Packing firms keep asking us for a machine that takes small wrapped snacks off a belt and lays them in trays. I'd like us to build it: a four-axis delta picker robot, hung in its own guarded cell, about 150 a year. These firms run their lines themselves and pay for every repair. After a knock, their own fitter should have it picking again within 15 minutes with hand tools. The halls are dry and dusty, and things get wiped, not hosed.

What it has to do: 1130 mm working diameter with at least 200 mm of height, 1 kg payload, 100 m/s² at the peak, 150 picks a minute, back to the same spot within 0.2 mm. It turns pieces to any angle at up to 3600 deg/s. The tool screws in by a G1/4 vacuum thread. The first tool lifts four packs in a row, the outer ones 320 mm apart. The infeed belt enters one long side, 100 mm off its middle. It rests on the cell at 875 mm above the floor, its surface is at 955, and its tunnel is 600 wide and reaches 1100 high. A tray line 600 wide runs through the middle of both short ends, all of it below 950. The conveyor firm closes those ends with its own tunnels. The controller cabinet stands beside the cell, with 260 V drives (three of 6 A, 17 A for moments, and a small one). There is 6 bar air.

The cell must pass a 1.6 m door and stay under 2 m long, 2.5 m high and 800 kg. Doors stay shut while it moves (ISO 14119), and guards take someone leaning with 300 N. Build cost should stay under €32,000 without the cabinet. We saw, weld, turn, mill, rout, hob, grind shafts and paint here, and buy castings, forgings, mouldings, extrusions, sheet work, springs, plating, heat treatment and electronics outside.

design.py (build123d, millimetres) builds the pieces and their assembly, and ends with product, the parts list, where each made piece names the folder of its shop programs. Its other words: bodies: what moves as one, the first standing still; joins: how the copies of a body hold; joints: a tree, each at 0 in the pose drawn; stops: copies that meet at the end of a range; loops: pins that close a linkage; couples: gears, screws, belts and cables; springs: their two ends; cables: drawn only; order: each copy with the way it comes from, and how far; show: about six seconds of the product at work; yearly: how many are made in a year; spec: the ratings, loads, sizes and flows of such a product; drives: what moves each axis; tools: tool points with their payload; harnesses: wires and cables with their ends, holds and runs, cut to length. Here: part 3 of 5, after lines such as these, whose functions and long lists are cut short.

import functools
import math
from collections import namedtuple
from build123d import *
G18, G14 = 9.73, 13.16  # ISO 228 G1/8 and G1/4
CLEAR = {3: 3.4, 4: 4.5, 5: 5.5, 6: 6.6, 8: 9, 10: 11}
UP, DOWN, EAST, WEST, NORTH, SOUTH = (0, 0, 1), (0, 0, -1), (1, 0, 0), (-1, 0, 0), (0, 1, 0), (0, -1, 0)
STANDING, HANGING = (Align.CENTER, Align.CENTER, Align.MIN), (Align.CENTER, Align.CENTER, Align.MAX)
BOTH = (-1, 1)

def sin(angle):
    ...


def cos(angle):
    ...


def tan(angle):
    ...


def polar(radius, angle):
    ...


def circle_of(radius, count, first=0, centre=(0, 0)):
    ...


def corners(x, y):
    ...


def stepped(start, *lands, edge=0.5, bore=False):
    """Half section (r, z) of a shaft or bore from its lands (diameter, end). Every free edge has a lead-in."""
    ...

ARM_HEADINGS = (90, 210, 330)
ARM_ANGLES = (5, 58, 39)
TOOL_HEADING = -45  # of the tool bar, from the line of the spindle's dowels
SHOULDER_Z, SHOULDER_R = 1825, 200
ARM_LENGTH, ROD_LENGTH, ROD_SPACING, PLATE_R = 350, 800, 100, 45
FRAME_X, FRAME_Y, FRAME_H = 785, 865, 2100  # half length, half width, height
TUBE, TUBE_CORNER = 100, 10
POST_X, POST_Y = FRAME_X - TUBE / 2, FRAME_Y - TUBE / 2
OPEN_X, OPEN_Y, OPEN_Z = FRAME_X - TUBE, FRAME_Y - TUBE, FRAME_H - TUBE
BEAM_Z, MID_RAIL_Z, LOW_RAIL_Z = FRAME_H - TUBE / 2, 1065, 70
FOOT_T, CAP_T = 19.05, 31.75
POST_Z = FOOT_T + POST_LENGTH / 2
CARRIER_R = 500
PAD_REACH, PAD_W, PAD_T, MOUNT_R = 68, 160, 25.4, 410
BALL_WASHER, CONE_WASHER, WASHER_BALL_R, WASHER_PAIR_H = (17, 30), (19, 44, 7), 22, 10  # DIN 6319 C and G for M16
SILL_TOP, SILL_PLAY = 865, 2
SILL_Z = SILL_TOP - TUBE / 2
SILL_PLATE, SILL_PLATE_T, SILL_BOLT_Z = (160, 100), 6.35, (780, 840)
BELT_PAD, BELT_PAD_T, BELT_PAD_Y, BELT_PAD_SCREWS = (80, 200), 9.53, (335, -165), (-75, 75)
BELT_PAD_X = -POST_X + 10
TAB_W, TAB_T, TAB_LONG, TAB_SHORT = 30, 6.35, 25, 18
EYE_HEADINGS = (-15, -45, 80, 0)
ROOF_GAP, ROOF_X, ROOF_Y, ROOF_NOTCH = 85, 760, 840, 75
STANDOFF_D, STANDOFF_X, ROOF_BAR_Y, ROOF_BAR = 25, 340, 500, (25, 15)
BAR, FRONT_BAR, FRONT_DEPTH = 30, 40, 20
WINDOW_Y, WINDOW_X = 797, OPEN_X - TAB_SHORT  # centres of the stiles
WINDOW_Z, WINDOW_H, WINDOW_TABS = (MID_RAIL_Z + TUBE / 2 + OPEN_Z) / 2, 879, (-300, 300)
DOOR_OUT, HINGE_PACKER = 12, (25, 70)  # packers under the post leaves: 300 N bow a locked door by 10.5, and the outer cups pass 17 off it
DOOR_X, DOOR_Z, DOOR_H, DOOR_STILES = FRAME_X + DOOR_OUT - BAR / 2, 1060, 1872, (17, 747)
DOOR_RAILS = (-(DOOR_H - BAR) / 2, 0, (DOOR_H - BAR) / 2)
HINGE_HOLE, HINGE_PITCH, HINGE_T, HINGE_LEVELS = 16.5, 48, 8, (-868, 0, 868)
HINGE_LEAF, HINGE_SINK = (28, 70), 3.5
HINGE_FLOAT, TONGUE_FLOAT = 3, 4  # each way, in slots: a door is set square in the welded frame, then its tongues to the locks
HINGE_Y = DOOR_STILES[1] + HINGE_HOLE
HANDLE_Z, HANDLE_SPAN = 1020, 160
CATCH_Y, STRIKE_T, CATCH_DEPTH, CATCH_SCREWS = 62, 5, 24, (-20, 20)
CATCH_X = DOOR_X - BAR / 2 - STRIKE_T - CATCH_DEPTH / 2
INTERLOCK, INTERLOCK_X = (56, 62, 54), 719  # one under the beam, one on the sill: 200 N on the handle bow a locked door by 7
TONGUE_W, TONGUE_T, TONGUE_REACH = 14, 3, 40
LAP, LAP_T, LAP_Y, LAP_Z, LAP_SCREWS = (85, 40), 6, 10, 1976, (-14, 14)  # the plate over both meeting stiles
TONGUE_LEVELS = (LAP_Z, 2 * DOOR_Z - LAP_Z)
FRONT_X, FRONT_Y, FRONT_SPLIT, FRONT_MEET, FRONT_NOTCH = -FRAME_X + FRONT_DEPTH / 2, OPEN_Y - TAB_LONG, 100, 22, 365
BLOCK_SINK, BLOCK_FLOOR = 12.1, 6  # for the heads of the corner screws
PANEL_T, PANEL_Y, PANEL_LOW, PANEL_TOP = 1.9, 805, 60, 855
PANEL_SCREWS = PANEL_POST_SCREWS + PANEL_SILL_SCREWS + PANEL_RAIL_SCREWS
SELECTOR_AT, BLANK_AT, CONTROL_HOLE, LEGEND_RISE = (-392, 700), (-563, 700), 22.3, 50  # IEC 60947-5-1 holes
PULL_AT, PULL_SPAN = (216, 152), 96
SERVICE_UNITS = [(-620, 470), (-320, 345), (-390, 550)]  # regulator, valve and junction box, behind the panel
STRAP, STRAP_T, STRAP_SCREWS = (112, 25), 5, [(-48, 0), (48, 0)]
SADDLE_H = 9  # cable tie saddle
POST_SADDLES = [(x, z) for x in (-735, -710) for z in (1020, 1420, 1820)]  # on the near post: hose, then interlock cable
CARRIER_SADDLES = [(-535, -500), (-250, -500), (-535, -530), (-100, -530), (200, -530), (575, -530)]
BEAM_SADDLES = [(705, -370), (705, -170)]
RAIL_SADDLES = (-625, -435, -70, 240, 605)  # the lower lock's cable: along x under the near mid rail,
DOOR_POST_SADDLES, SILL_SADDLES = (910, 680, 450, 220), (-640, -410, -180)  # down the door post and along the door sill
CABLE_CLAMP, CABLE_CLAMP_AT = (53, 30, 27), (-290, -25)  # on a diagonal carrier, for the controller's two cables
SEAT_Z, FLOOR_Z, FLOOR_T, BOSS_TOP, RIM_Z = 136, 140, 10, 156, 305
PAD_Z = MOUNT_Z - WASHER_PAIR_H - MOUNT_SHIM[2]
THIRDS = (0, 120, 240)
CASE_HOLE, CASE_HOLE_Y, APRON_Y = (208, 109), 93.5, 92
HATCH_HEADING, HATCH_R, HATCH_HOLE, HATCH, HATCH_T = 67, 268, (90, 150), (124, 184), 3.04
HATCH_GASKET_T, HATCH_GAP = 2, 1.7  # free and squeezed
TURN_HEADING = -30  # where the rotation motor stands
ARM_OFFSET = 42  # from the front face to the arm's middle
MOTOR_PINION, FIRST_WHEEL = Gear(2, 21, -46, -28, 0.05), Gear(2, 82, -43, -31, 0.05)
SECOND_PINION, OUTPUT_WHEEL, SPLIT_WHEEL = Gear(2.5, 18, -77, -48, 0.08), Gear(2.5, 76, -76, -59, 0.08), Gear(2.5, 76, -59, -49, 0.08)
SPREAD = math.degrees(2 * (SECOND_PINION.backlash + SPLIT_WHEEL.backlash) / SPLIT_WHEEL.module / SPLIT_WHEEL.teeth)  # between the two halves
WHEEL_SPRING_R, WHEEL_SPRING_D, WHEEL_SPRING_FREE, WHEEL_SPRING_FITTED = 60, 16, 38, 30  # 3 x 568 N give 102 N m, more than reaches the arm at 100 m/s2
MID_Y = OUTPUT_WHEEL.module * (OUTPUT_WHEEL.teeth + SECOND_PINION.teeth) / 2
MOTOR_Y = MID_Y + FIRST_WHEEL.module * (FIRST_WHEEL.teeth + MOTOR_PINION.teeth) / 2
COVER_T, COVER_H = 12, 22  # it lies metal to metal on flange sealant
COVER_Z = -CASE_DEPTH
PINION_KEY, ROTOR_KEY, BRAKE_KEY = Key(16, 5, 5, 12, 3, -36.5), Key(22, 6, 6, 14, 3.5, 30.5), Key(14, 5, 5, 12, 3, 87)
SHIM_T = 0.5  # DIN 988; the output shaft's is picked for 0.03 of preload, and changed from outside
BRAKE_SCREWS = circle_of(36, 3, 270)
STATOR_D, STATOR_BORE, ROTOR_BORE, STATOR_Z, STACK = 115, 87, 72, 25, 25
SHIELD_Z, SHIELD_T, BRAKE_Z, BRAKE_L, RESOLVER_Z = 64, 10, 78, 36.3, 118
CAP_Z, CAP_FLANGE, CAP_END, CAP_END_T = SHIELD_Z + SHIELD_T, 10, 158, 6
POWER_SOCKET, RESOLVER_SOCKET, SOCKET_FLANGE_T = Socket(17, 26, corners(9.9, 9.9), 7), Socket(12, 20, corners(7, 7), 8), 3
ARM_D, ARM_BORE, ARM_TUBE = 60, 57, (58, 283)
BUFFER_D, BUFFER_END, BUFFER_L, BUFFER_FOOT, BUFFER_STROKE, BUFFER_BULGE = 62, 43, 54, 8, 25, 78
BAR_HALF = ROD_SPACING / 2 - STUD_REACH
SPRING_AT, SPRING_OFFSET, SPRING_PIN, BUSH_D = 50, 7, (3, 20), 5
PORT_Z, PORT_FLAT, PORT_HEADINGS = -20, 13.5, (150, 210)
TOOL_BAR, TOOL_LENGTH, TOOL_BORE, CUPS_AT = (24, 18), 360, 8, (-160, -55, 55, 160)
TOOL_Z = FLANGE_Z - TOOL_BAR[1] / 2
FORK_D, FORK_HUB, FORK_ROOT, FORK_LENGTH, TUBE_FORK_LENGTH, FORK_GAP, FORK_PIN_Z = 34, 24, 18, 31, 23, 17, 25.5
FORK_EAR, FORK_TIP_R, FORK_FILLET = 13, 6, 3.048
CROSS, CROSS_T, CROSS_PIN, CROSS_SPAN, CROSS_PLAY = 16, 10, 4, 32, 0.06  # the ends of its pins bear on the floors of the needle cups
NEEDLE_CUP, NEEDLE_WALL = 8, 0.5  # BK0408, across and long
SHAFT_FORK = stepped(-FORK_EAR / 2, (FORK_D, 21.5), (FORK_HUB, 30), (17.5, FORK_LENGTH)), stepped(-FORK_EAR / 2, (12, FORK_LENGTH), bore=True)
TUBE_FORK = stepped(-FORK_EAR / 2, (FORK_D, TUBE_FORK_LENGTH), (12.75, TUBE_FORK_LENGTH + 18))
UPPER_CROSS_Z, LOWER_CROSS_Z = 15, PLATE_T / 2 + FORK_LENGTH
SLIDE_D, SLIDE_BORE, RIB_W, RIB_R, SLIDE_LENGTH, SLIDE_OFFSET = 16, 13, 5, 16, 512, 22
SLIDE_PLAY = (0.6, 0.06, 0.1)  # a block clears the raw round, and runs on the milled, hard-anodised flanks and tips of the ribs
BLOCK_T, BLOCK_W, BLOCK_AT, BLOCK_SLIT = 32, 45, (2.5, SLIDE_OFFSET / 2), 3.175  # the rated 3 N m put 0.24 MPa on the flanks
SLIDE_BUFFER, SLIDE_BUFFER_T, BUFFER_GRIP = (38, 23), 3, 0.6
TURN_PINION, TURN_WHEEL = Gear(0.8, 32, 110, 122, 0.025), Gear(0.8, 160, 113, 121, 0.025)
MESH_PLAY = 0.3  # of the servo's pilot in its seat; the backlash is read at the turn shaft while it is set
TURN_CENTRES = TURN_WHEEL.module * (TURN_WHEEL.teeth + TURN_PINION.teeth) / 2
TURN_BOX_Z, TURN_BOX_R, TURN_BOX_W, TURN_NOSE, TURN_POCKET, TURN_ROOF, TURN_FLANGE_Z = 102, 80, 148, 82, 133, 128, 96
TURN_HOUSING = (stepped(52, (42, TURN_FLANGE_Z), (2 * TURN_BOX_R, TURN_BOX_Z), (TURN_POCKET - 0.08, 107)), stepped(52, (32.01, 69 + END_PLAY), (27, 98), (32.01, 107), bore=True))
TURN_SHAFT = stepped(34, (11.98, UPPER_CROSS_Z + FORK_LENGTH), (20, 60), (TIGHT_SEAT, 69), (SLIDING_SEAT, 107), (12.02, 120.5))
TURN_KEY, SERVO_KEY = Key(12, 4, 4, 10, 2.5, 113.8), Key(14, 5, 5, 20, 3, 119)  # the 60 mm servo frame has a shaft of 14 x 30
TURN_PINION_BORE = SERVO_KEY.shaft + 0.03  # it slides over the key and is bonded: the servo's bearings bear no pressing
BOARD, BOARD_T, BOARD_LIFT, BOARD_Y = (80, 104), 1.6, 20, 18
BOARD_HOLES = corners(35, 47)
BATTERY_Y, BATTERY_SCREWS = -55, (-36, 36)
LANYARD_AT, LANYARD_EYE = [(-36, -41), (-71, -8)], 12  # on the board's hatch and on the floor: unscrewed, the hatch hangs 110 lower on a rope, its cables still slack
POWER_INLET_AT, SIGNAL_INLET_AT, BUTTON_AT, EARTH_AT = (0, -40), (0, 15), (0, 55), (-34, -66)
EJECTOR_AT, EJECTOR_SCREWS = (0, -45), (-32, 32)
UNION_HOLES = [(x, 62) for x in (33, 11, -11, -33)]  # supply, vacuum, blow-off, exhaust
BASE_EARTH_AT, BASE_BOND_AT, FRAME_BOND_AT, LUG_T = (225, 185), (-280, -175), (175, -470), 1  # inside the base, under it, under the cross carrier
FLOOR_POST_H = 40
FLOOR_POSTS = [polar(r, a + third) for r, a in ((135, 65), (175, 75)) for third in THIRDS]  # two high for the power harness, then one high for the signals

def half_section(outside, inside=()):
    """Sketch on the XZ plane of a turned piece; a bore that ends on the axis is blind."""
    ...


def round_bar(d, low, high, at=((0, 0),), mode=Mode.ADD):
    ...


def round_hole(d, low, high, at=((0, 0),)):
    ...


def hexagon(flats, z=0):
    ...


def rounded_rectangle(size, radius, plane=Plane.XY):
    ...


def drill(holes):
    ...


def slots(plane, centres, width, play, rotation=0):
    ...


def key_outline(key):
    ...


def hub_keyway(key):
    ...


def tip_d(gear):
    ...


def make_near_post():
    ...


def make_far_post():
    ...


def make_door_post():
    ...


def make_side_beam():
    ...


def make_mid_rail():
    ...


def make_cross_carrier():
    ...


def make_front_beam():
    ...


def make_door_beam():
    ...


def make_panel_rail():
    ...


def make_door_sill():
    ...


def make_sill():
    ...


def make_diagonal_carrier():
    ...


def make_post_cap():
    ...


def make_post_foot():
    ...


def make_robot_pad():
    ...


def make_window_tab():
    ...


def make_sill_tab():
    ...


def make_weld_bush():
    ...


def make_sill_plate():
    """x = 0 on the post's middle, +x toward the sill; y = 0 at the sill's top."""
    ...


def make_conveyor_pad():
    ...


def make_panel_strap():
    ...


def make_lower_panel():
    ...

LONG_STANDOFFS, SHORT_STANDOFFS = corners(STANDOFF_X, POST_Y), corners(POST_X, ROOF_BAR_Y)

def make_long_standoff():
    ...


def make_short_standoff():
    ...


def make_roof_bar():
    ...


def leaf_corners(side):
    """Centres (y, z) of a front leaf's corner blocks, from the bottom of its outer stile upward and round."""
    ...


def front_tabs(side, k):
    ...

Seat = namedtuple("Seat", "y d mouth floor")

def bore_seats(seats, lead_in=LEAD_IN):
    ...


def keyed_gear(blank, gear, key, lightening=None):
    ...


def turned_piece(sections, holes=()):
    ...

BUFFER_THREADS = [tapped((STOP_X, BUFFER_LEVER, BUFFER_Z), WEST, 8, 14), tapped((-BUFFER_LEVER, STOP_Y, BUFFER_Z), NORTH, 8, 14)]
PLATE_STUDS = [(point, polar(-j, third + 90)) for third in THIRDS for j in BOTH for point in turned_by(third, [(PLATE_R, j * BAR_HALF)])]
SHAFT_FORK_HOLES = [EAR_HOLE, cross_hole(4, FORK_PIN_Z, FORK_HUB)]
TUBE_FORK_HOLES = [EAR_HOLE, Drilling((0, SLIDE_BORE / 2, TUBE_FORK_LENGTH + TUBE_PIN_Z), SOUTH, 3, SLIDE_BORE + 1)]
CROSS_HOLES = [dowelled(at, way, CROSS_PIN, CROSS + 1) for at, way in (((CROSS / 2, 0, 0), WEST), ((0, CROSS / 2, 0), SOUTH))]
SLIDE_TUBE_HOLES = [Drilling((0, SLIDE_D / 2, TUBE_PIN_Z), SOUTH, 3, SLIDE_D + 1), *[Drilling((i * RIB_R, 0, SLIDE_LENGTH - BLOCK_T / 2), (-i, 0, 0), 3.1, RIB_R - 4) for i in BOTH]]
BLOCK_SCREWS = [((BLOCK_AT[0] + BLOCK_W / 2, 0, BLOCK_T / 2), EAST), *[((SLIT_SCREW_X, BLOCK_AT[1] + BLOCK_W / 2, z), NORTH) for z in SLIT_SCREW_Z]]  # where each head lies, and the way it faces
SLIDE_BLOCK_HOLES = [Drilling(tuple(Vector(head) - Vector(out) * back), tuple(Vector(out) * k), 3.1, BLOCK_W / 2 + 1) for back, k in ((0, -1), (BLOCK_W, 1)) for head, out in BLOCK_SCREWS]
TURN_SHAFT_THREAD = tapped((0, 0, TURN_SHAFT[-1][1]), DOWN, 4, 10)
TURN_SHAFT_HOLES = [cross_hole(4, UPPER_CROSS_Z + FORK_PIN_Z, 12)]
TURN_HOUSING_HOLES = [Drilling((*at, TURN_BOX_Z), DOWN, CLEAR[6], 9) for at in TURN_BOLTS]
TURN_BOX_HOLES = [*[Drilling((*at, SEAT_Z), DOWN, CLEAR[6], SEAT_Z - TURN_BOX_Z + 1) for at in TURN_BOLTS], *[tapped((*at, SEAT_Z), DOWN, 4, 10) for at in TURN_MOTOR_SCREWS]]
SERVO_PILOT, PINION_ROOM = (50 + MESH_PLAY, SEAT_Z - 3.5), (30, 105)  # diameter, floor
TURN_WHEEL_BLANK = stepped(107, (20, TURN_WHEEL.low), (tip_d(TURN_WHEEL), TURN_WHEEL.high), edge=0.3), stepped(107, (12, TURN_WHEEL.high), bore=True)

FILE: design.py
TURN_PINION_BLANK = stepped(TURN_PINION.low, (tip_d(TURN_PINION), TURN_PINION.high), edge=0.3), stepped(TURN_PINION.low, (TURN_PINION_BORE, TURN_PINION.high), bore=True, edge=0.3)
TURN_LIGHTENING = (32, circle_of(39, 6, 30))


def ear_outline():
    """The fork seen along its pin: x across the ears, y along the shaft."""
    with BuildSketch() as outline:
        with Locations((0, -FORK_EAR / 2)):
            RectangleRounded(FORK_EAR, FORK_LENGTH, FORK_TIP_R, align=(Align.CENTER, Align.MIN))
        with Locations((0, FORK_ROOT)):
            Rectangle(2 * FORK_D, 2 * FORK_D, align=(Align.CENTER, Align.MIN))
        fillet([v for v in outline.vertices() if abs(v.Y - FORK_ROOT) < 0.1 and abs(v.X) < FORK_EAR], FORK_FILLET)
    return outline.sketch


def fork(sections, holes):
    with BuildPart() as yoke:
        revolve(half_section(*sections), Axis.Z)
        extrude(Plane.YZ * ear_outline(), FORK_D, both=True, mode=Mode.INTERSECT)
        with Locations((0, 0, FORK_ROOT)):
            Box(FORK_GAP, 2 * FORK_D, 2 * FORK_D, align=HANGING, mode=Mode.SUBTRACT)
        drill(holes)
    return yoke.part


def make_shaft_fork():
    return fork(SHAFT_FORK, SHAFT_FORK_HOLES)


def make_tube_fork():
    return fork([TUBE_FORK], TUBE_FORK_HOLES)


def make_joint_cross():
    with BuildPart() as cross:
        Box(CROSS, CROSS, CROSS_T)
        drill(CROSS_HOLES[:1])
        drill(CROSS_HOLES[1:])
    return cross.part


def slide_section(round_by=0, flanks_by=0, tips_by=0, hollow=True):
    """Grown by so much across the round, the ribs' flanks and their tips."""
    with BuildSketch() as section:
        Circle((SLIDE_D + round_by) / 2)
        Rectangle(2 * RIB_R + tips_by, RIB_W + flanks_by)
        if hollow:
            Circle(SLIDE_BORE / 2, mode=Mode.SUBTRACT)
    return section.sketch


def make_telescope_tube():
    with BuildPart() as tube:
        extrude(slide_section(), SLIDE_LENGTH)
        drill(SLIDE_TUBE_HOLES)
    return tube.part


def slide_block_outline():
    return rounded_rectangle((BLOCK_W, BLOCK_W), 2, Plane((*BLOCK_AT, 0)))


def make_slide_block():
    """Screwed to the tube at the origin, it guides the other one."""
    with BuildPart() as block:
        extrude(slide_block_outline(), BLOCK_T)
        for y in (0, SLIDE_OFFSET):
            extrude(Pos(0, y) * slide_section(*SLIDE_PLAY, hollow=False), BLOCK_T, mode=Mode.SUBTRACT)
        with Locations((BLOCK_W / 2, SLIDE_OFFSET, 0)):
            Box(BLOCK_W, BLOCK_SLIT, BLOCK_T, align=STANDING, mode=Mode.SUBTRACT)
        for hole in SLIDE_BLOCK_HOLES:
            drill([hole])
    return block.part


def make_slide_buffer():
    """It is stretched over its tube."""
    with BuildPart() as buffer:
        extrude(rounded_rectangle(SLIDE_BUFFER, 8), SLIDE_BUFFER_T)
        extrude(slide_section(*[-BUFFER_GRIP] * 3, hollow=False), SLIDE_BUFFER_T, mode=Mode.SUBTRACT)
    return buffer.part


def turn_box_outline():
    with BuildSketch(Plane.XY.offset(TURN_BOX_Z)) as outline:
        Circle(TURN_BOX_R)
        Rectangle(2 * TURN_BOX_W, TURN_BOX_W, mode=Mode.INTERSECT)
        with Locations((TURN_CENTRES, 0)):
            Rectangle(TURN_NOSE, TURN_NOSE)
        fillet([v for v in outline.vertices() if abs(v.Y) > 1], 9)
    return outline.sketch


def make_turn_gearbox():
    with BuildPart() as box:
        extrude(turn_box_outline(), SEAT_Z - TURN_BOX_Z)
        bore_seats([Seat(0, TURN_POCKET, TURN_BOX_Z, TURN_ROOF)])
        for d, floor in (SERVO_PILOT, PINION_ROOM):
            round_hole(d, floor, SEAT_Z, [(TURN_CENTRES, 0)])
        drill(TURN_BOX_HOLES)
    return box.part


def make_turn_housing():
    return turned_piece(TURN_HOUSING, TURN_HOUSING_HOLES)


def make_turn_shaft():
    with BuildPart() as shaft:
        revolve(half_section(TURN_SHAFT), Axis.Z)
        extrude(key_outline(TURN_KEY), TURN_KEY.h, mode=Mode.SUBTRACT)
        drill([TURN_SHAFT_THREAD, *TURN_SHAFT_HOLES])
    return shaft.part


def make_turn_wheel():
    return keyed_gear(TURN_WHEEL_BLANK, TURN_WHEEL, TURN_KEY, TURN_LIGHTENING)


def make_turn_pinion():
    return keyed_gear(TURN_PINION_BLANK, TURN_PINION, SERVO_KEY)


def make_measuring_board():
    with BuildPart() as board:
        Box(*BOARD, BOARD_T, align=STANDING)
        round_hole(3.2, 0, BOARD_T, BOARD_HOLES)
    return board.part


# ---------------------------------------------------------------- standard parts
CAP_HEADS = {3: (5.5, 2.5), 4: (7, 3), 5: (8.5, 4), 6: (10, 5), 8: (13, 6), 10: (16, 8), 12: (18, 10)}  # ISO 4762: diameter, key
BUTTON_HEADS = {3: (5.7, 2), 4: (7.6, 2.5), 5: (9.5, 3), 6: (10.5, 4), 8: (14, 5)}  # ISO 7380
HEX_HEADS = {10: (16, 6.4), 16: (24, 10)}  # ISO 4017: flats, height


def shank(d, length):
    tip = min(0.12 * d, 0.6)
    return [(d / 2 - tip, -length), (d / 2, tip - length)]


def make_cap_screw(d, length):
    head, key = CAP_HEADS[d]
    with BuildPart() as screw:
        revolve(half_section([*shank(d, length), (d / 2, 0), (head / 2, 0), (head / 2, 0.9 * d), (0.45 * head, d)]), Axis.Z)
        extrude(hexagon(key, d), -0.55 * d, mode=Mode.SUBTRACT)
    return screw.part


def make_button_screw(d, length):
    (head, key), height = BUTTON_HEADS[d], 0.55 * d
    with BuildPart() as screw:
        revolve(half_section([*shank(d, length), (d / 2, 0), (head / 2, 0), (head / 2, 0.15 * height), (0.4 * head, 0.62 * height), (0.25 * head, height)]), Axis.Z)
        extrude(hexagon(key, height), -0.6 * height, mode=Mode.SUBTRACT)
    return screw.part


def make_countersunk_screw(length):
    with BuildPart() as screw:
        revolve(half_section([*shank(6, length), (3, -3.72), (6.72, 0)]), Axis.Z)
        extrude(hexagon(4), -2.6, mode=Mode.SUBTRACT)
    return screw.part


def make_set_screw(d, length):
    with BuildPart() as screw:
        revolve(half_section([*shank(d, length), (d / 2, 0)]), Axis.Z)
        extrude(hexagon(d / 2), -d, mode=Mode.SUBTRACT)
    return screw.part


def make_hex_bolt(d, length):
    flats, height = HEX_HEADS[d]
    with BuildPart() as bolt:
        revolve(half_section([*shank(d, length), (d / 2, 0)]), Axis.Z)
        extrude(hexagon(flats), height)
    return bolt.part


def make_ring(bore, outside, length):
    with BuildPart() as ring:
        round_bar(outside, 0, length)
        round_hole(bore, 0, length)
    return ring.part


WASHER_BALL_Z = -15


def make_ball_washer():
    with BuildPart() as washer:
        add(make_ring(*BALL_WASHER, WASHER_PAIR_H))
        with Locations((0, 0, WASHER_BALL_Z)):
            Sphere(WASHER_BALL_R, mode=Mode.INTERSECT)
    return washer.part


def make_cone_washer():
    """z = 0 under the spherical washer, on which its cone of 120 degrees lies."""
    (bore, outside, height), apex = CONE_WASHER, WASHER_BALL_Z + WASHER_BALL_R / cos(30)
    low = WASHER_PAIR_H - height
    return turned_piece([stepped(low, (outside, WASHER_PAIR_H)), [((apex - low) / tan(30), low), (bore / 2, apex - bore / 2 * tan(30)), (bore / 2, WASHER_PAIR_H)]])


def make_shim(bore, outside):
    return make_ring(bore + 0.1, outside - 0.2, SHIM_T)


def make_wave_washer(bore, outside, sheet, height):
    """Three waves, as fitted."""
    rise = (height - sheet) / 2
    edges = [Edge.make_spline([(*polar(d / 2, a), rise + rise * cos(3 * a)) for a in range(0, 360, 10)], periodic=True) for d in (bore, outside)]
    with BuildPart() as washer:
        extrude(Face.make_surface_from_curves(*edges), sheet, dir=UP)
    return washer.part


def make_nut(d, flats, height):
    with BuildPart() as nut:
        extrude(hexagon(flats), height)
        round_hole(d, 0, height)
    return nut.part


def make_pin(d, length):
    return turned_piece([stepped(0, (d, length), edge=0.08 * d)])


def make_grooved_pin(d, length):
    return make_pin(d + 0.04, length)  # its three ridges swell it by 0.2


def make_key(key):
    with BuildPart() as feather:
        extrude(key_outline(key), key.h)
    return feather.part


def make_o_ring(root, bore, width):
    """Round, as it is free: its groove's root and the bore squeeze it."""
    with BuildPart() as ring:
        with BuildSketch(Plane.XZ):
            with Locations(((root + bore) / 4, 0)):
                Circle(width / 2)
        revolve(axis=Axis.Z)
    return ring.part


def raceway(radius, width):
    """Where the balls dip into the inner ring"""
    return [(radius - dip * width, along * width) for dip, along in ((0, 0.35), (0.05, 0.42), (0.05, 0.58), (0, 0.65))]


def make_inner_ring(bore, outside, width):
    land = bore / 2 + 0.16 * (outside - bore)
    return turned_piece([[(land, 0), *raceway(land, width), (land, width)], stepped(0, (bore, width), edge=0.3, bore=True)])


def make_outer_ring(bore, outside, width):
    """With its balls and seals."""
    near, far = bore / 2 + 0.16 * (outside - bore) + 0.05, outside / 2 - 0.12 * (outside - bore)
    return turned_piece([stepped(0, (outside, width), edge=0.3), [(far, 0), (far, 0.4), (near, 0.4), *raceway(near, width), (near, width - 0.4), (far, width - 0.4), (far, width)]])


def make_needle_cup():
    """With its eight needles; the closed end lies on z = 0."""
    race, lip = NEEDLE_CUP / 2 - NEEDLE_WALL, NEEDLE_CUP - NEEDLE_WALL
    with BuildPart() as cup:
        revolve(half_section(stepped(0, (NEEDLE_CUP, NEEDLE_CUP), edge=0.3), [(0, NEEDLE_WALL), (race, NEEDLE_WALL), (race, lip), (2.3, lip), (2.3, NEEDLE_CUP)]), Axis.Z)
        round_bar(1.59, 2 * NEEDLE_WALL, lip - NEEDLE_WALL, circle_of(CROSS_PIN / 2 + 0.8, 8))
    return cup.part


TAPER_APEX, TAPER_CUP, TAPER_LEAN, TAPER_REACH = -114.3, 13.86, 12.36, 126.2  # 32008


def make_taper_cup():
    return turned_piece([stepped(0, (68, 14.5)), [(0.04 + (z - TAPER_APEX) * tan(TAPER_CUP), z) for z in (0, 14.5)]])


def make_taper_cone():
    race = lambda z: (z - TAPER_APEX) * tan(2 * TAPER_LEAN - TAPER_CUP) + 0.3
    with BuildPart() as cone:
        revolve(half_section([(race(2.5) + 0.6, 0), (race(2.5) + 0.6, 2.5), (race(2.5), 2.5), (race(15.4), 15.4), (race(15.4) + 2, 15.4), (race(15.4) + 2, 19)], stepped(0, (40, 19), bore=True)), Axis.Z)
        with Locations(*[Rot(0, 0, 360 * k / 22) * Pos(0, 0, TAPER_APEX) * Rot(0, TAPER_LEAN, 0) * Pos(0, 0, TAPER_REACH) for k in range(22)]):
            Cone((TAPER_REACH - 5.5) * tan(TAPER_CUP - TAPER_LEAN), (TAPER_REACH + 5.5) * tan(TAPER_CUP - TAPER_LEAN), 11)
    return cone.part


def make_lip_seal(shaft, outside, width=7):
    """The air side lies on z = 0."""
    r, room = shaft / 2, (outside - shaft) / 2
    case = [(r + a * room, b * width) for a, b in ((0.93, 0), (1, 0.1), (1, 0.9), (0.93, 1), (0.72, 1), (0.72, 0.28))]
    lip = [(r + a * width, b * width) for a, b in ((0.3, 0.28), (0.3, 0.56), (0.4, 0.66), (0.33, 0.95), (0.23, 0.95), (0, 0.76), (0, 0.68), (0.2, 0.28), (0.22, 0))]
    with BuildPart() as seal:
        with BuildSketch(Plane.XZ):
            Polygon(*case, *lip, align=None)
        revolve(axis=Axis.Z)
    return seal.part


def make_screw_plug(d, length, collar, key):
    with BuildPart() as plug:
        revolve(half_section(stepped(-length, (d, 0), (collar, 3))), Axis.Z)
        extrude(hexagon(key, 3), -5, mode=Mode.SUBTRACT)
    return plug.part


def make_hex_spacer(d, flats, length, stud):
    with BuildPart() as spacer:
        extrude(hexagon(flats), length)
        round_bar(d, -stud, 0)
        round_hole(d, length - 2.5 * d, length)
    return spacer.part


def make_lifting_eye():
    with BuildPart() as eye:
        revolve(half_section([(13, -45), (15, -43), (15, 0), (32.5, 0), (32.5, 12), (4, 22)]), Axis.Z)
        with Locations(Location((0, 0, 55), (90, 0, 0))):
            Torus(42, 12)
    return eye.part


def make_tie_saddle():
    """The bundle runs along x over the two bridges."""
    with BuildPart() as saddle:
        extrude(rounded_rectangle((22, 15), 3), SADDLE_H)
        with Locations((7, 0, 5), (-7, 0, 5)):
            Box(5, 15, 3, mode=Mode.SUBTRACT)
        round_hole(8.2, 3, SADDLE_H)
        round_hole(CLEAR[4], 0, 3)
    return saddle.part


def make_cable_clamp():
    with BuildPart() as clamp:
        extrude(rounded_rectangle(CABLE_CLAMP[:2], 3), CABLE_CLAMP[2])
        with Locations(*[Plane((i * 14.5, 0, CABLE_CLAMP[2] / 2), z_dir=NORTH) for i in BOTH]):
            Cylinder(8, CABLE_CLAMP[1], mode=Mode.SUBTRACT)
        round_hole(CLEAR[6], 0, CABLE_CLAMP[2])
    return clamp.part


def make_lanyard_eye():
    """The rope leaves its ferrule along +x."""
    with BuildPart() as eye:
        round_bar(9, 0, LUG_T)
        with Locations((LANYARD_EYE / 2, 0, 0)):
            Box(LANYARD_EYE, 3, LUG_T, align=STANDING)
        with Locations(Plane((LANYARD_EYE, 0, 2), z_dir=WEST)):
            Cylinder(1.8, 6, align=STANDING)
        round_hole(4.3, 0, LUG_T)
    return eye.part


def make_arm_saddle():
    with BuildPart() as saddle:
        extrude(rounded_rectangle((22, 15), 3, Plane.XY.offset(-2)), SADDLE_H + 2)
        with Locations((0, 0, 5)):
            Box(6, 15, 3, mode=Mode.SUBTRACT)
        with Locations(Plane((0, 0, -ARM_D / 2), x_dir=DOWN, z_dir=EAST)):
            Cylinder(ARM_D / 2, 24, mode=Mode.SUBTRACT)
    return saddle.part


# ---------------------------------------------------------------- bought units of the drives
def make_stator():
    with BuildPart() as stator:
        add(make_ring(STATOR_BORE, STATOR_D, STACK))
        with PolarLocations(STATOR_BORE / 2, 12):
            Box(4, 2.5, STACK, align=STANDING, mode=Mode.SUBTRACT)
    return stator.part


def make_end_winding():
    with BuildPart() as winding:
        revolve(half_section(stepped(0, (109.4, 6.5), edge=1.5), stepped(0, (89.6, 6.5), edge=1.5, bore=True)), Axis.Z)
        with Locations((0, 0, 2)):
            with PolarLocations(50, 12, 15):
                Box(14, 1.3, 6, align=STANDING, mode=Mode.SUBTRACT)
    return winding.part


def make_rotor():
    with BuildPart() as rotor:
        add(make_ring(ROTOR_BORE, STATOR_BORE - 1.2, STACK + 4))
        with PolarLocations(STATOR_BORE / 2, 8):
            Box(9, 1.5, STACK + 4, align=STANDING, mode=Mode.SUBTRACT)
    return rotor.part


def make_brake_body():
    with BuildPart() as body:
        revolve(half_section(stepped(6.1, (86, 11), (80, 11.4), (87, BRAKE_L)), [(12.5, 6.1), (12.5, BRAKE_L)]), Axis.Z)
        round_bar(8, 0, 7, BRAKE_SCREWS)
        round_hole(4.3, 0, BRAKE_L, BRAKE_SCREWS)
    return body.part


def make_brake_disc():
    with BuildPart() as disc:
        revolve(half_section(stepped(BRAKE_Z, (62, BRAKE_Z + 6), (24, BRAKE_Z + 18)), [(7, BRAKE_Z), (7, BRAKE_Z + 18)]), Axis.Z)
        hub_keyway(BRAKE_KEY)
    return disc.part


SOCKET_H = 18


def make_motor_socket(barrel, flange, screws, pins):
    with BuildPart() as socket:
        extrude(rounded_rectangle((flange, flange), 3), SOCKET_FLANGE_T)
        round_bar(barrel, -CAP_END_T, SOCKET_H)
        round_hole(CLEAR[3], 0, SOCKET_FLANGE_T, screws)
        round_hole(barrel - 3, SOCKET_H - 10, SOCKET_H)
        round_bar(1, SOCKET_H - 10, SOCKET_H - 2, [(0, 0), *circle_of(barrel / 4, pins - 1)])
    return socket.part


SERVO_LENGTH, SERVO_SOCKETS = 110, ((17, 92), (12, 50))  # barrel, height


def make_servo_case():
    with BuildPart() as case:
        extrude(rounded_rectangle((60, 60), 4), SERVO_LENGTH)
        with Locations((0, 0, 7)):
            with PolarLocations(40, 4, 45):
                Box(19, 30, SERVO_LENGTH, align=STANDING, mode=Mode.SUBTRACT)
        round_bar(SERVO_PILOT[0] - MESH_PLAY, -3, 0)
        round_hole(SERVO_KEY.shaft + 0.1, -3, 30)
        round_hole(CLEAR[4], 0, 7, circle_of(35, 4, 45))
        for barrel, z in SERVO_SOCKETS:
            with Locations(Plane((-30, 0, z), z_dir=WEST)):
                Cylinder(barrel / 2, 12, align=STANDING)
    return case.part


def make_servo_shaft():
    with BuildPart() as shaft:
        round_bar(SERVO_KEY.shaft, SEAT_Z - 30, SEAT_Z + 29.9)
        extrude(key_outline(SERVO_KEY), SERVO_KEY.h)
    return shaft.part


def make_hub_plug():
    return turned_piece([[*[(r, z + rise) for z in (-9, -6, -3) for r, rise in ((24.6, 0), (25.3, 2))], (24.6, 0), (28, 0), (27, 2)], [(21.5, -9), (21.5, 0), (0, 0)]])


def make_wheel_spring():
    return make_ring(9.3, WHEEL_SPRING_D - 0.5, WHEEL_SPRING_FITTED + WHEEL_SPRING_R * sin(SPREAD))


def make_arm_buffer():
    """A hollow barrel, screwed down through its foot."""
    end, bore = BUFFER_END / 2, 12
    with BuildPart() as buffer:
        with BuildSketch(Plane.XZ):
            with BuildLine():
                Polyline((end, BUFFER_L), (bore, BUFFER_L), (bore, BUFFER_FOOT), (4.1, BUFFER_FOOT), (4.1, 0), (end, 0))
                ThreePointArc((end, 0), (BUFFER_D / 2, BUFFER_L / 2), (end, BUFFER_L))
            make_face()
        revolve(axis=Axis.Z)
    return buffer.part


def make_rod_spring():
    """Its eyes lie on z = 0 and on the other rod's pin."""
    wire, eye = 1.2, BUSH_D / 2 + 0.62
    with BuildPart() as spring:
        revolve(half_section([(wire / 2 - 0.1, eye), (wire / 2, 17), (4, 20), (4, ROD_SPACING - 20), (wire / 2, ROD_SPACING - 17), (wire / 2 - 0.1, ROD_SPACING - eye)]), Axis.Z)
        with Locations(*[Plane((0, 0, z), x_dir=NORTH, z_dir=EAST) for z in (0, ROD_SPACING)]):
            Torus(eye, wire / 2)
    return spring.part


# ---------------------------------------------------------------- bought air and electric parts
FITTING_H = 19


def push_in_end(start, way):
    with Locations(Plane(start, z_dir=way)):
        Cylinder(5.9, FITTING_H - 2.5, align=STANDING)
        Cylinder(5, FITTING_H, align=STANDING)


def make_swivel_fitting():
    with BuildPart() as fitting:
        extrude(hexagon(12), 4)
        round_bar(5, -4, 0)
        push_in_end((0, 0, 0), UP)
        round_hole(2.5, -4, 2)
        round_hole(6, 2, FITTING_H)
    return fitting.part


def make_bulkhead_union():
    with BuildPart() as union:
        extrude(hexagon(17), 4)
        round_bar(14, -10, 0)
        for way in (UP, DOWN):
            push_in_end((0, 0, 0), way)
        round_hole(6, -FITTING_H, FITTING_H)
    return union.part


def make_silencer():
    """Its stem plugs into a push-in end."""
    return turned_piece([stepped(-15, (6.02, 0), (15, 30), edge=0.8), [(2, -15), (2, 24), (0, 24)]])


def make_cup_fitting():
    with BuildPart() as fitting:
        extrude(hexagon(14), -5)
        round_bar(G18, 0, 7.5)
        round_bar(8, -12, -5)
        round_hole(4, -12, 7.5)
    return fitting.part


def make_suction_cup():
    return turned_piece([[(25, -36), (13.5, -28), (23, -21), (23, -19), (6.4, -12), (6.4, -5)], [(23.8, -36), (11.5, -28), (20.9, -20), (4, -13), (4, -5)]])


EJECTOR, EJECTOR_PORTS, EJECTOR_MOUTH = (56, 44, 48), (19.5, 6.5, -6.5, -19.5), 29


def make_ejector():
    with BuildPart() as ejector:
        extrude(rounded_rectangle((72, 20), 3), 4)
        extrude(rounded_rectangle(EJECTOR[:2], 3), EJECTOR[2] - 14)
        with Locations(*[(i * 15, 0, EJECTOR[2] - 14) for i in BOTH]):
            Box(15, 36, 22, align=STANDING)  # pick and blow-off valves
        round_bar(12, EJECTOR[2] - 14, EJECTOR[2] + 12)
        for x in EJECTOR_PORTS:
            push_in_end((x, EJECTOR_MOUTH - FITTING_H, 24), NORTH)
        round_hole(CLEAR[3], 0, 4, [(x, 0) for x in EJECTOR_SCREWS])
    return ejector.part


INLET_BACK = 14


def make_inlet(barrel, screws):
    """The flange lies on z = 0, outside the hatch; the contacts point to -z."""
    with BuildPart() as inlet:
        extrude(rounded_rectangle([2 * screws[-1][0] + 8] * 2, 3), 3)
        round_bar(barrel, -INLET_BACK, 0.7 * barrel + 3)
        round_hole(barrel - 4, 6, 0.7 * barrel + 3)
        round_hole(CLEAR[3], 0, 3, screws)
    return inlet.part


BUTTON_BACK, BUTTON_TABS = 37, (-4.75, 0, 4.75)


def make_button_body():
    with BuildPart() as body:
        revolve(half_section(stepped(-30, (17, -16), (19, 0), (22, 2))), Axis.Z)
        round_hole(14.6, -6, 2)
        with Locations(*[(x, 0, -30) for x in BUTTON_TABS]):
            Box(0.5, 2.8, BUTTON_BACK - 30, align=HANGING)
    return body.part


def make_button_cap():
    return turned_piece([stepped(-3.5, (14.5, 2.3))])


def make_battery():
    with BuildPart() as battery:
        extrude(rounded_rectangle((80, 12), 3), 3)
        extrude(rounded_rectangle((58, 20), 3), 20)
        round_hole(CLEAR[3], 0, 3, [(x, 0) for x in BATTERY_SCREWS])
    return battery.part


UNIT_FOOT_T = 5.6


def unit_foot():
    extrude(rounded_rectangle(STRAP, 4), UNIT_FOOT_T)
    round_hole(CLEAR[4], 0, UNIT_FOOT_T, STRAP_SCREWS)


def make_filter_regulator():
    with BuildPart() as unit:
        unit_foot()
        Box(42, 42, 52, align=STANDING)
        with Locations(Plane((0, 0, 31), z_dir=NORTH)):
            Cylinder(16, 70, align=STANDING)  # knob
            Cylinder(19, 105, align=HANGING)  # bowl
            Cylinder(5, 120, align=HANGING)
        round_bar(40, 52, 72)  # gauge
        for i in BOTH:
            push_in_end((i * 21, 0, 36), (i, 0, 0))
    return unit.part


def make_air_valve():
    with BuildPart() as valve:
        unit_foot()
        Box(26, 66, 38, align=STANDING)
        with Locations((0, 48, 6)):
            Box(22, 30, 30, align=STANDING)  # coil
        with Locations(Plane((0, 63, 22), z_dir=NORTH)):
            Cylinder(6, 12, align=STANDING)
        for y in (-22, 22):
            push_in_end((-13, y, 26), WEST)
    return valve.part


JUNCTION_PORTS = (-48, -16, 16, 48)


def make_junction_box():
    with BuildPart() as box:
        unit_foot()
        extrude(rounded_rectangle((50, 130), 6), 50)
        with Locations(*[Plane((-25, y, 36), z_dir=WEST) for y in JUNCTION_PORTS]):
            Cylinder(6, 4, align=STANDING)
        with Locations(Plane((0, -65, 28), z_dir=SOUTH)):
            Cylinder(11.5, 20, align=STANDING)  # to the controller
    return box.part


def make_selector_body():
    with BuildPart() as body:
        revolve(half_section(stepped(-45, (21, -16), (22, 0), (54, 9)), [(0, 2), (11.55, 2), (11.55, 9)]), Axis.Z)
    return body.part


def make_selector_knob():
    with BuildPart() as knob:
        round_bar(23, 2, 12)
        extrude(rounded_rectangle((30, 8), 3, Plane.XY.offset(10)), 15)
    return knob.part


def make_blanking_plug():
    return turned_piece([stepped(-12, (22, 0), (50, 3), edge=1)])


def make_legend_plate():
    with BuildPart() as plate:
        extrude(rounded_rectangle((60, 22), 2), 1.5)
    return plate.part


# ---------------------------------------------------------------- bought door fittings
def countersunk_holes(planes):
    with Locations(*planes):
        CounterSinkHole(CLEAR[6] / 2, 6.72, counter_sink_angle=90)


def make_hinge_leaf(side):
    """side 1 carries the pin and the outer knuckles, and its slots lie level; side -1 carries the middle knuckle, and its slots stand upright."""
    (width, height), screws = HINGE_LEAF, [(side * HINGE_HOLE, k * HINGE_PITCH / 2) for k in BOTH]
    with BuildPart() as leaf:
        with Locations((-HINGE_T / 2, side * width / 2, 0)):
            Box(HINGE_T, width, height)
        Cylinder(HINGE_T - 0.5, height)
        for low, high in ([(-12.1, 12.1)] if side > 0 else [(-height, -12), (12, height)]):
            round_hole(2 * HINGE_T + 0.4, low, high)
        round_bar(6 if side > 0 else 6.1, -13, 13, mode=Mode.ADD if side > 0 else Mode.SUBTRACT)
        for across, depth in ((CLEAR[6], HINGE_T), (11, HINGE_SINK)):
            extrude(slots(Plane.YZ, screws, across, HINGE_FLOAT, 0 if side > 0 else 90), -depth, mode=Mode.SUBTRACT)
    return leaf.part


def make_bow_handle(span, height, width, thread):
    with BuildPart() as handle:
        with BuildSketch(Plane.XZ):
            RectangleRounded(span + width, 2 * height, 1.2 * width)
            RectangleRounded(span - width, 2 * height - 1.4 * width, 0.5 * width, mode=Mode.SUBTRACT)
        extrude(amount=width / 2, both=True)
        fillet(handle.edges().filter_by(Plane.XZ), 0.2 * width)
        split(bisect_by=Plane.XY)
        round_hole(thread, 0, 14, [(i * span / 2, 0) for i in BOTH])
    return handle.part


def make_door_magnet():
    with BuildPart() as magnet:
        extrude(rounded_rectangle((CATCH_DEPTH, 54), 3), 6)
        Box(CATCH_DEPTH, 26, 32, align=STANDING)
        with BuildSketch():
            with Locations(*[(0, y) for y in CATCH_SCREWS]):
                SlotOverall(CLEAR[5] + 5, CLEAR[5])
        extrude(amount=6, mode=Mode.SUBTRACT)
    return magnet.part


def make_strike():
    with BuildPart() as strike:
        round_bar(24, -STRIKE_T, 0)
        countersunk_holes([Plane.XY])
    return strike.part


def make_lock_tongue():
    """Its foot lies on the stile, upright along x."""
    with BuildPart() as tongue:
        extrude(rounded_rectangle((2 * (LAP_SCREWS[1] + TONGUE_FLOAT + 5), TONGUE_W + 2), 3), TONGUE_T)
        Box(TONGUE_T, TONGUE_W, TONGUE_REACH, align=STANDING)
        chamfer(tongue.edges().filter_by(Axis.X).group_by(Axis.Z)[-1], 2)
        with Locations((0, 0, TONGUE_REACH - 8)):
            Box(TONGUE_T, 7, 7, mode=Mode.SUBTRACT)  # for the locking bolt
        extrude(slots(Plane.XY, [(x, 0) for x in LAP_SCREWS], CLEAR[5], TONGUE_FLOAT), TONGUE_T, mode=Mode.SUBTRACT)
    return tongue.part


def make_interlock():
    with BuildPart() as switch:
        extrude(rounded_rectangle(INTERLOCK[:2], 3), -INTERLOCK[2])
        with Locations(Plane((-INTERLOCK[0] / 2, 0, -15), z_dir=WEST)):
            Cylinder(6, 12, align=STANDING)
        with Locations(*[(INTERLOCK[0] / 2, j * DOOR_STILES[0], LAP_Z - OPEN_Z) for j in BOTH]):
            Box(44, TONGUE_W + 7, TONGUE_T + 3, mode=Mode.SUBTRACT)
        chamfer([edge for mouth in switch.faces().sort_by(Axis.X)[-1].inner_wires() for edge in mouth.edges().filter_by(Axis.Y)], 3)  # funnels for a door that has sagged
        round_hole(CLEAR[5], -INTERLOCK[2], 0, [(0, y) for y in CATCH_SCREWS])
    return switch.part


# ---------------------------------------------------------------- where everything stands
def at(point, z_dir=UP, x_dir=None):
    return Plane(point, x_dir=x_dir, z_dir=z_dir).location


def spot(place, *point):
    return tuple((place * Pos(*point)).position)


def way(place, *direction):
    return tuple((place * Pos(*direction)).position - place.position)


def on_face(places, points, z, turn=Rot()):
    return [place * Pos(x, y, z) * turn for place in places for x, y in points]


def lifted(places, *heights, turn=Rot()):
    return [place * Pos(0, 0, z) * turn for place in places for z in heights]


def in_mesh(angle, driver, follower, toward):
    """How a gear stands that lies in that direction from a gear which stands at angle."""
    return toward + 180 + (180 - (angle - toward) * driver.teeth) / follower.teeth


def plate_centre():
    """The point one rod's length from all three elbows, these moved in by the plate's radius."""
    a, b, c = (Vector(*polar(SHOULDER_R - PLATE_R + ARM_LENGTH * cos(angle), heading), SHOULDER_Z - ARM_LENGTH * sin(angle)) for heading, angle in zip(ARM_HEADINGS, ARM_ANGLES))
    p, q = b - a, c - a
    normal = p.cross(q)
    middle = (normal.cross(p) * q.dot(q) + q.cross(normal) * p.dot(p)) / (2 * normal.dot(normal))
    return a + middle - normal.normalized() * math.sqrt(ROD_LENGTH ** 2 - middle.dot(middle))


FLIP, LAID = Rot(180, 0, 0), Rot(0, 90, 0)
BASE = Pos(0, 0, SHOULDER_Z) * Rot(0, 0, ARM_HEADINGS[0])
CASES = [BASE * Rot(0, 0, third) * at((SHOULDER_R, ARM_OFFSET, 0), SOUTH, EAST) for third in THIRDS]
MID_ANGLES = [in_mesh(SPREAD / 2 - angle, OUTPUT_WHEEL, SECOND_PINION, 90) for angle in ARM_ANGLES]
OUTPUTS = [case * Rot(0, 0, -angle) for case, angle in zip(CASES, ARM_ANGLES)]
MIDS = [case * Pos(0, MID_Y) * Rot(0, 0, angle) for case, angle in zip(CASES, MID_ANGLES)]
MOTORS = [case * Pos(0, MOTOR_Y) for case in CASES]

ROTORS = [motor * Rot(0, 0, in_mesh(angle, FIRST_WHEEL, MOTOR_PINION, 90)) for motor, angle in zip(MOTORS, MID_ANGLES)]
BEARING_CAPS = lifted(CASES, COVER_Z - COVER_H)
BUFFERS = [case * at(hole.at, -Vector(hole.way)) for case in CASES for hole in BUFFER_THREADS]
APRONS = [BASE * Rot(0, 0, third) * Pos(SHOULDER_R, APRON_Y, FLOOR_Z + FLOOR_T) for third in THIRDS]
ARMS = lifted(OUTPUTS, ARM_OFFSET)
ELBOWS = [arm * Pos(ARM_LENGTH, 0) for arm in ARMS]

PLATE = Pos(plate_centre()) * Rot(0, 0, ARM_HEADINGS[0])
STUDS = [elbow * at((0, 0, -k * BAR_HALF), (0, 0, -k)) for elbow in ELBOWS for k in BOTH] + [PLATE * at(point, -Vector(inward)) for point, inward in PLATE_STUDS]
BALL_LINES = [Vector(*polar(1, heading + 90), 0) for heading in ARM_HEADINGS]
ROD_WAYS = [(Vector(spot(PLATE, *polar(PLATE_R, third))) - elbow.position).normalized() for third, elbow in zip(THIRDS, ELBOWS)]
SOCKETS = [at(elbow.position + line * (j * ROD_SPACING / 2) + rod * reach, rod * facing, (line - rod * line.dot(rod)) * j)
           for elbow, line, rod in zip(ELBOWS, BALL_LINES, ROD_WAYS) for j in BOTH for reach, facing in ((0, 1), (ROD_LENGTH, -1))]
SPRINGS = [at(spot(SOCKETS[4 * k + end], 0, i * SPRING_OFFSET, SPRING_AT), BALL_LINES[k], way(SOCKETS[4 * k + end], *NORTH)) for k in range(3) for end in (0, 1) for i in BOTH]
PORTS = [PLATE * Rot(0, 0, heading) * at((PORT_FLAT, 0, PORT_Z), EAST, NORTH) for heading in PORT_HEADINGS]

UPPER_CROSS, LOWER_CROSS = Vector(spot(BASE, 0, 0, UPPER_CROSS_Z)), Vector(spot(PLATE, 0, 0, LOWER_CROSS_Z))
SHAFT_HEADING = math.degrees(math.atan2(LOWER_CROSS.Y, LOWER_CROSS.X))
SHAFT_PIN, TUBE_PIN = (Vector(*polar(1, SHAFT_HEADING - quarter), 0) for quarter in (0, 90))
SPAN = LOWER_CROSS - UPPER_CROSS
SLIDE_WAY = SPAN.normalized().rotate(Axis((0, 0, 0), TUBE_PIN), math.degrees(math.asin(SLIDE_OFFSET / SPAN.length)))
TELESCOPE = SPAN.dot(SLIDE_WAY)
HALVES = [at(UPPER_CROSS, SLIDE_WAY, TUBE_PIN), at(LOWER_CROSS, -SLIDE_WAY, TUBE_PIN)]
CROSSES = [at(UPPER_CROSS, UP, SHAFT_PIN), at(LOWER_CROSS, DOWN, SHAFT_PIN)]
NEEDLE_CUPS = [yoke * at((i * ((CROSS_SPAN + CROSS_PLAY) / 2 + NEEDLE_WALL), 0, 0), (-i, 0, 0)) for pair in zip(CROSSES, HALVES) for yoke in pair for i in BOTH]
BLOCKS = lifted(HALVES, TUBE_FORK_LENGTH + SLIDE_LENGTH - BLOCK_T)
BLOCK_HEADS = [block * at(head, out, UP) for block in BLOCKS for head, out in BLOCK_SCREWS]
TURN, TURN_BOX = at(BASE.position, UP, SHAFT_PIN), BASE * Rot(0, 0, TURN_HEADING)
SERVO = TURN_BOX * Pos(TURN_CENTRES, 0)
SERVO_ROTOR = SERVO * Rot(0, 0, in_mesh(SHAFT_HEADING - ARM_HEADINGS[0] - TURN_HEADING, TURN_WHEEL, TURN_PINION, 0))
SWIVEL_AXIS = at(PLATE.position, UP, SHAFT_PIN)
TOOL = SWIVEL_AXIS * Pos(0, 0, TOOL_Z) * Rot(0, 0, TOOL_HEADING)
CUPS = on_face([TOOL], [(x, 0) for x in CUPS_AT], -TOOL_BAR[1] / 2)

HATCHES = CONNECTOR_HATCH, AIR_HATCH, BOARD_HATCH = [BASE * Rot(0, 0, HATCH_HEADING + third) * Pos(HATCH_R, 0, SEAT_Z - HATCH_GAP) for third in THIRDS]
POWER_INLET, SIGNAL_INLET, BUTTON = on_face([CONNECTOR_HATCH], [POWER_INLET_AT, SIGNAL_INLET_AT, BUTTON_AT], -HATCH_T, FLIP)
UNIONS = on_face([AIR_HATCH], UNION_HOLES, -HATCH_T, FLIP)
EJECTOR_PLACE, BATTERY, BOARD_PLACE = AIR_HATCH * Pos(EJECTOR_AT), BOARD_HATCH * Pos(0, BATTERY_Y), BOARD_HATCH * Pos(0, BOARD_Y, BOARD_LIFT)
LANYARD_EYES = [BOARD_HATCH * Pos(LANYARD_AT[0]), BOARD_HATCH * Pos(*LANYARD_AT[1], FLOOR_Z + FLOOR_T - SEAT_Z + HATCH_GAP) * Rot(0, 0, -60)]
SADDLES = [*[BASE * at((x, y, FLOOR_Z + FLOOR_T + FLOOR_POST_H * (2 - k // 3)), UP, (*polar(1, 90 + THIRDS[k % 3]), 0)) for k, (x, y) in enumerate(FLOOR_POSTS)],
           *[at((x, -OPEN_Y, z), NORTH, UP) for x, z in POST_SADDLES],
           *[at((x, y, OPEN_Z), DOWN, EAST) for x, y in CARRIER_SADDLES],
           *[at((x, y, OPEN_Z), DOWN, NORTH) for x, y in BEAM_SADDLES],
           *[at((x, -POST_Y, MID_RAIL_Z - TUBE / 2), DOWN, EAST) for x in RAIL_SADDLES],
           *[at((POST_X, -OPEN_Y, z), NORTH, DOWN) for z in DOOR_POST_SADDLES],
           *[at((OPEN_X, y, LOW_RAIL_Z), WEST, NORTH) for y in SILL_SADDLES]]

EARTHS = [BASE * Pos(*BASE_EARTH_AT, FLOOR_Z + FLOOR_T), BASE * Pos(*BASE_BOND_AT, FLOOR_Z) * FLIP, at((*FRAME_BOND_AT, OPEN_Z), DOWN, SOUTH)]  # on bare metal

CELL = Pos()
POSTS = corners(POST_X, POST_Y)
DIAGONALS = [at((0, 0, BEAM_Z), (0, 0, -i), (*polar(1, 90 + 30 * i), 0)) * Pos(0, CARRIER_R) for i in BOTH]
CLAMP_PLACE = DIAGONALS[0] * Pos(*CABLE_CLAMP_AT, TUBE / 2)
PANEL_IN, PANEL_OUT = at((-FRAME_X, 0, 0), EAST, NORTH), at((-FRAME_X - PANEL_T, 0, 0), EAST, NORTH)
SILL_BOLTS = on_face([PANEL_IN], [(j * POST_Y, z) for j in BOTH for z in SILL_BOLT_Z], 0)
SELECTOR, BLANK, PULL = on_face([PANEL_OUT], [SELECTOR_AT, BLANK_AT, PULL_AT], 0, FLIP)
STRAPS = REGULATOR, VALVE, JUNCTION = on_face([PANEL_IN], SERVICE_UNITS, STRAP_T)
WINDOW_FIXINGS = [at((i * WINDOW_X, j * WINDOW_Y, WINDOW_Z + z), (0, j, 0), (-i, 0, 0)) for j in BOTH for i in BOTH for z in WINDOW_TABS]
HINGES = [at((FRAME_X + DOOR_OUT + HINGE_T, j * HINGE_Y, POST_Z + z), (0, 0, j), EAST) for j in BOTH for z in HINGE_LEVELS]
HINGE_PACKERS = [at((FRAME_X, j * (HINGE_Y + HINGE_HOLE), POST_Z + z), EAST, NORTH) for j in BOTH for z in HINGE_LEVELS]
STRIKES = [at((DOOR_X - BAR / 2 - STRIKE_T, j * CATCH_Y, DOOR_Z + z), WEST) for z in DOOR_RAILS[::2] for j in BOTH]
TONGUES = [at((DOOR_X - BAR / 2, j * DOOR_STILES[0], z), WEST, UP) for j in BOTH for z in TONGUE_LEVELS]
LAP_PLACE = at((FRAME_X + DOOR_OUT, LAP_Y, LAP_Z), EAST, NORTH)
MAGNETS = [at((CATCH_X, j * CATCH_Y, z), facing, EAST) for z, facing in ((LOW_RAIL_Z + TUBE / 2, UP), (OPEN_Z, DOWN)) for j in BOTH]
INTERLOCKS = [at((INTERLOCK_X, 0, z), facing, EAST) for z, facing in ((OPEN_Z, UP), (LOW_RAIL_Z + TUBE / 2, DOWN))]
HANDLE = at((FRAME_X + DOOR_OUT, DOOR_STILES[0], HANDLE_Z), EAST, UP)
LEAVES = [[Vector(FRONT_X, y, z) for y, z in leaf_corners(j)] for j in BOTH]
FRONT_BARS = [[at((leaf[k] + leaf[k - 5]) / 2, leaf[k - 5] - leaf[k], Vector(EAST).cross(leaf[k - 5] - leaf[k])) for leaf in LEAVES] for k in range(6)]
CORNER_BLOCKS = [at(leaf[k], (leaf[k - 5] - leaf[k]).cross(leaf[k - 1] - leaf[k]), leaf[k - 5] - leaf[k]) for leaf in LEAVES for k in range(6)]
CORNER_SCREWS = [block * at(Vector(along) * (FRONT_BAR / 2 - BLOCK_FLOOR), -Vector(along)) for block in CORNER_BLOCKS for along in (EAST, NORTH)]
FRONT_FIXINGS = [at(spot(FRONT_BARS[k][n], 0, 0, z), WEST, toward) for n, j in enumerate(BOTH) for k, toward in ((0, (0, j, 0)), (1, UP)) for z in front_tabs(j, k)]
SILL_FIXINGS = [at(spot(FRONT_BARS[5][n], 0, 0, z), WEST, DOWN) for n, j in enumerate(BOTH) for z in front_tabs(j, 5)]
TAB_BACKS = lifted(WINDOW_FIXINGS, -BAR / 2 - TAB_T, turn=FLIP) + lifted(FRONT_FIXINGS[:3] + SILL_FIXINGS + FRONT_FIXINGS[3:], -FRONT_DEPTH / 2 - TAB_T, turn=FLIP)
BEARINGS = {"6204": (20, 47, 14), "6203": (17, 40, 12), "6002": (15, 32, 9), "6802": (15, 24, 5)}
MID_BEARINGS, TURN_BEARINGS, SWIVEL_BEARINGS = lifted(MIDS, -26, -94), lifted([TURN], 60, 98), lifted([SWIVEL_AXIS], -34, 1)
OUTPUT_BEARINGS = [output * place for output in OUTPUTS for place in (Pos(0, 0, -11) * FLIP, Pos(0, 0, -95))]


def copies(piece, places):
    return [place * piece for place in places]


if __name__ == "__main__":
    assembly = Compound(children=[
        Pos(-POST_X, -POST_Y, POST_Z) * make_near_post(),  # Near post-1
        Pos(-POST_X, POST_Y, POST_Z) * make_far_post(),  # Far post-1
        *copies(make_door_post(), [at((POST_X, j * POST_Y, POST_Z), (0, 0, j), EAST) for j in BOTH]),  # Door post
        *copies(make_post_foot(), on_face([CELL], POSTS, 0)),  # Post foot
        *copies(make_post_cap(), on_face([CELL], POSTS, FRAME_H - CAP_T)),  # Post cap
        *copies(make_side_beam(), [Pos(0, j * POST_Y, BEAM_Z) for j in BOTH]),  # Side beam
        *copies(make_mid_rail(), [Pos(0, j * POST_Y, MID_RAIL_Z) for j in BOTH]),  # Mid rail
        Pos(-POST_X, 0, BEAM_Z) * make_front_beam(),  # Front beam-1
        Pos(POST_X, 0, BEAM_Z) * make_door_beam(),  # Door beam-1
        Pos(-POST_X, 0, LOW_RAIL_Z) * make_panel_rail(),  # Panel rail-1
        Pos(POST_X, 0, LOW_RAIL_Z) * make_door_sill(),  # Door sill-1
        Pos(0, -CARRIER_R, BEAM_Z) * make_cross_carrier(),  # Cross carrier-1
        *copies(make_diagonal_carrier(), DIAGONALS),  # Diagonal carrier
        CLAMP_PLACE * make_cable_clamp(),  # Cable clamp-1
        CLAMP_PLACE * Pos(0, 0, CABLE_CLAMP[2]) * make_button_screw(6, 35),  # Clamp screw-1
        *copies(make_robot_pad(), [BASE * Rot(0, 0, 60 + third) * Pos(0, 0, PAD_Z - PAD_T) for third in THIRDS]),  # Robot pad
        *copies(make_window_tab(), lifted(WINDOW_FIXINGS, -BAR / 2 - TAB_T) + lifted(FRONT_FIXINGS, -FRONT_DEPTH / 2 - TAB_T)),  # Window tab
        *copies(make_weld_bush(), SILL_BOLTS),  # Weld bush
        *copies(make_lifting_eye(), [Pos(x, y, FRAME_H) * Rot(0, 0, heading) for (x, y), heading in zip(POSTS, EYE_HEADINGS)]),  # Lifting eye

        Pos(-POST_X, 0, SILL_Z) * make_sill(),  # Sill-1
        *copies(make_sill_plate(), [at((-FRAME_X - SILL_PLATE_T / 2, j * POST_Y, SILL_TOP), (-j, 0, 0), (0, -j, 0)) * Pos(0, 0, -SILL_PLATE_T / 2) for j in BOTH]),  # Sill plate
        *copies(make_hex_bolt(10, 20), lifted(SILL_BOLTS, -SILL_PLATE_T, turn=FLIP)),  # Sill bolt
        *copies(make_sill_tab(), lifted(SILL_FIXINGS, -FRONT_DEPTH / 2 - TAB_T)),  # Sill tab
        *copies(make_conveyor_pad(), [Pos(BELT_PAD_X, y, SILL_TOP) for y in BELT_PAD_Y]),  # Conveyor pad
        *copies(make_button_screw(6, 16), [Pos(BELT_PAD_X, y + dy, SILL_TOP + BELT_PAD_T) for y in BELT_PAD_Y for dy in BELT_PAD_SCREWS]),  # Pad screw
        PANEL_OUT * make_lower_panel(),  # Lower panel-1
        *copies(make_button_screw(6, 12), on_face([PANEL_OUT], PANEL_SCREWS, 0, FLIP)),  # Panel screw
        PULL * make_bow_handle(PULL_SPAN, 34, 11, 5),  # Panel handle-1
        *copies(make_button_screw(5, 12), on_face([PULL], [(i * PULL_SPAN / 2, 0) for i in BOTH], -PANEL_T, FLIP)),  # Panel handle screw
        SELECTOR * make_selector_body(),  # Selector body-1
        SELECTOR * make_selector_knob(),  # Selector knob-1
        BLANK * make_blanking_plug(),  # Blanking plug-1
        *copies(make_nut(22, 27, 5), lifted([SELECTOR, BLANK], -PANEL_T, turn=FLIP)),  # Control nut
        *copies(make_legend_plate(), on_face([SELECTOR, BLANK], [(0, -LEGEND_RISE)], 0)),  # Legend plate
        *copies(make_panel_strap(), STRAPS),  # Panel strap
        *copies(make_cap_screw(4, 10), on_face(STRAPS, STRAP_SCREWS, UNIT_FOOT_T)),  # Strap screw
        REGULATOR * make_filter_regulator(),  # Filter regulator-1
        VALVE * make_air_valve(),  # Air valve-1
        JUNCTION * make_junction_box(),  # Junction box-1

        *copies(make_set_screw(6, 20), on_face([CELL], LONG_STANDOFFS + SHORT_STANDOFFS, FRAME_H + 12)),  # Standoff stud
        *copies(make_long_standoff(), on_face([CELL], LONG_STANDOFFS, FRAME_H)),  # Long standoff
        *copies(make_short_standoff(), on_face([CELL], SHORT_STANDOFFS, FRAME_H)),  # Short standoff
        *copies(make_roof_bar(), [Pos(0, j * ROOF_BAR_Y, FRAME_H + ROOF_GAP - ROOF_BAR[1] / 2) for j in BOTH]),  # Roof bar
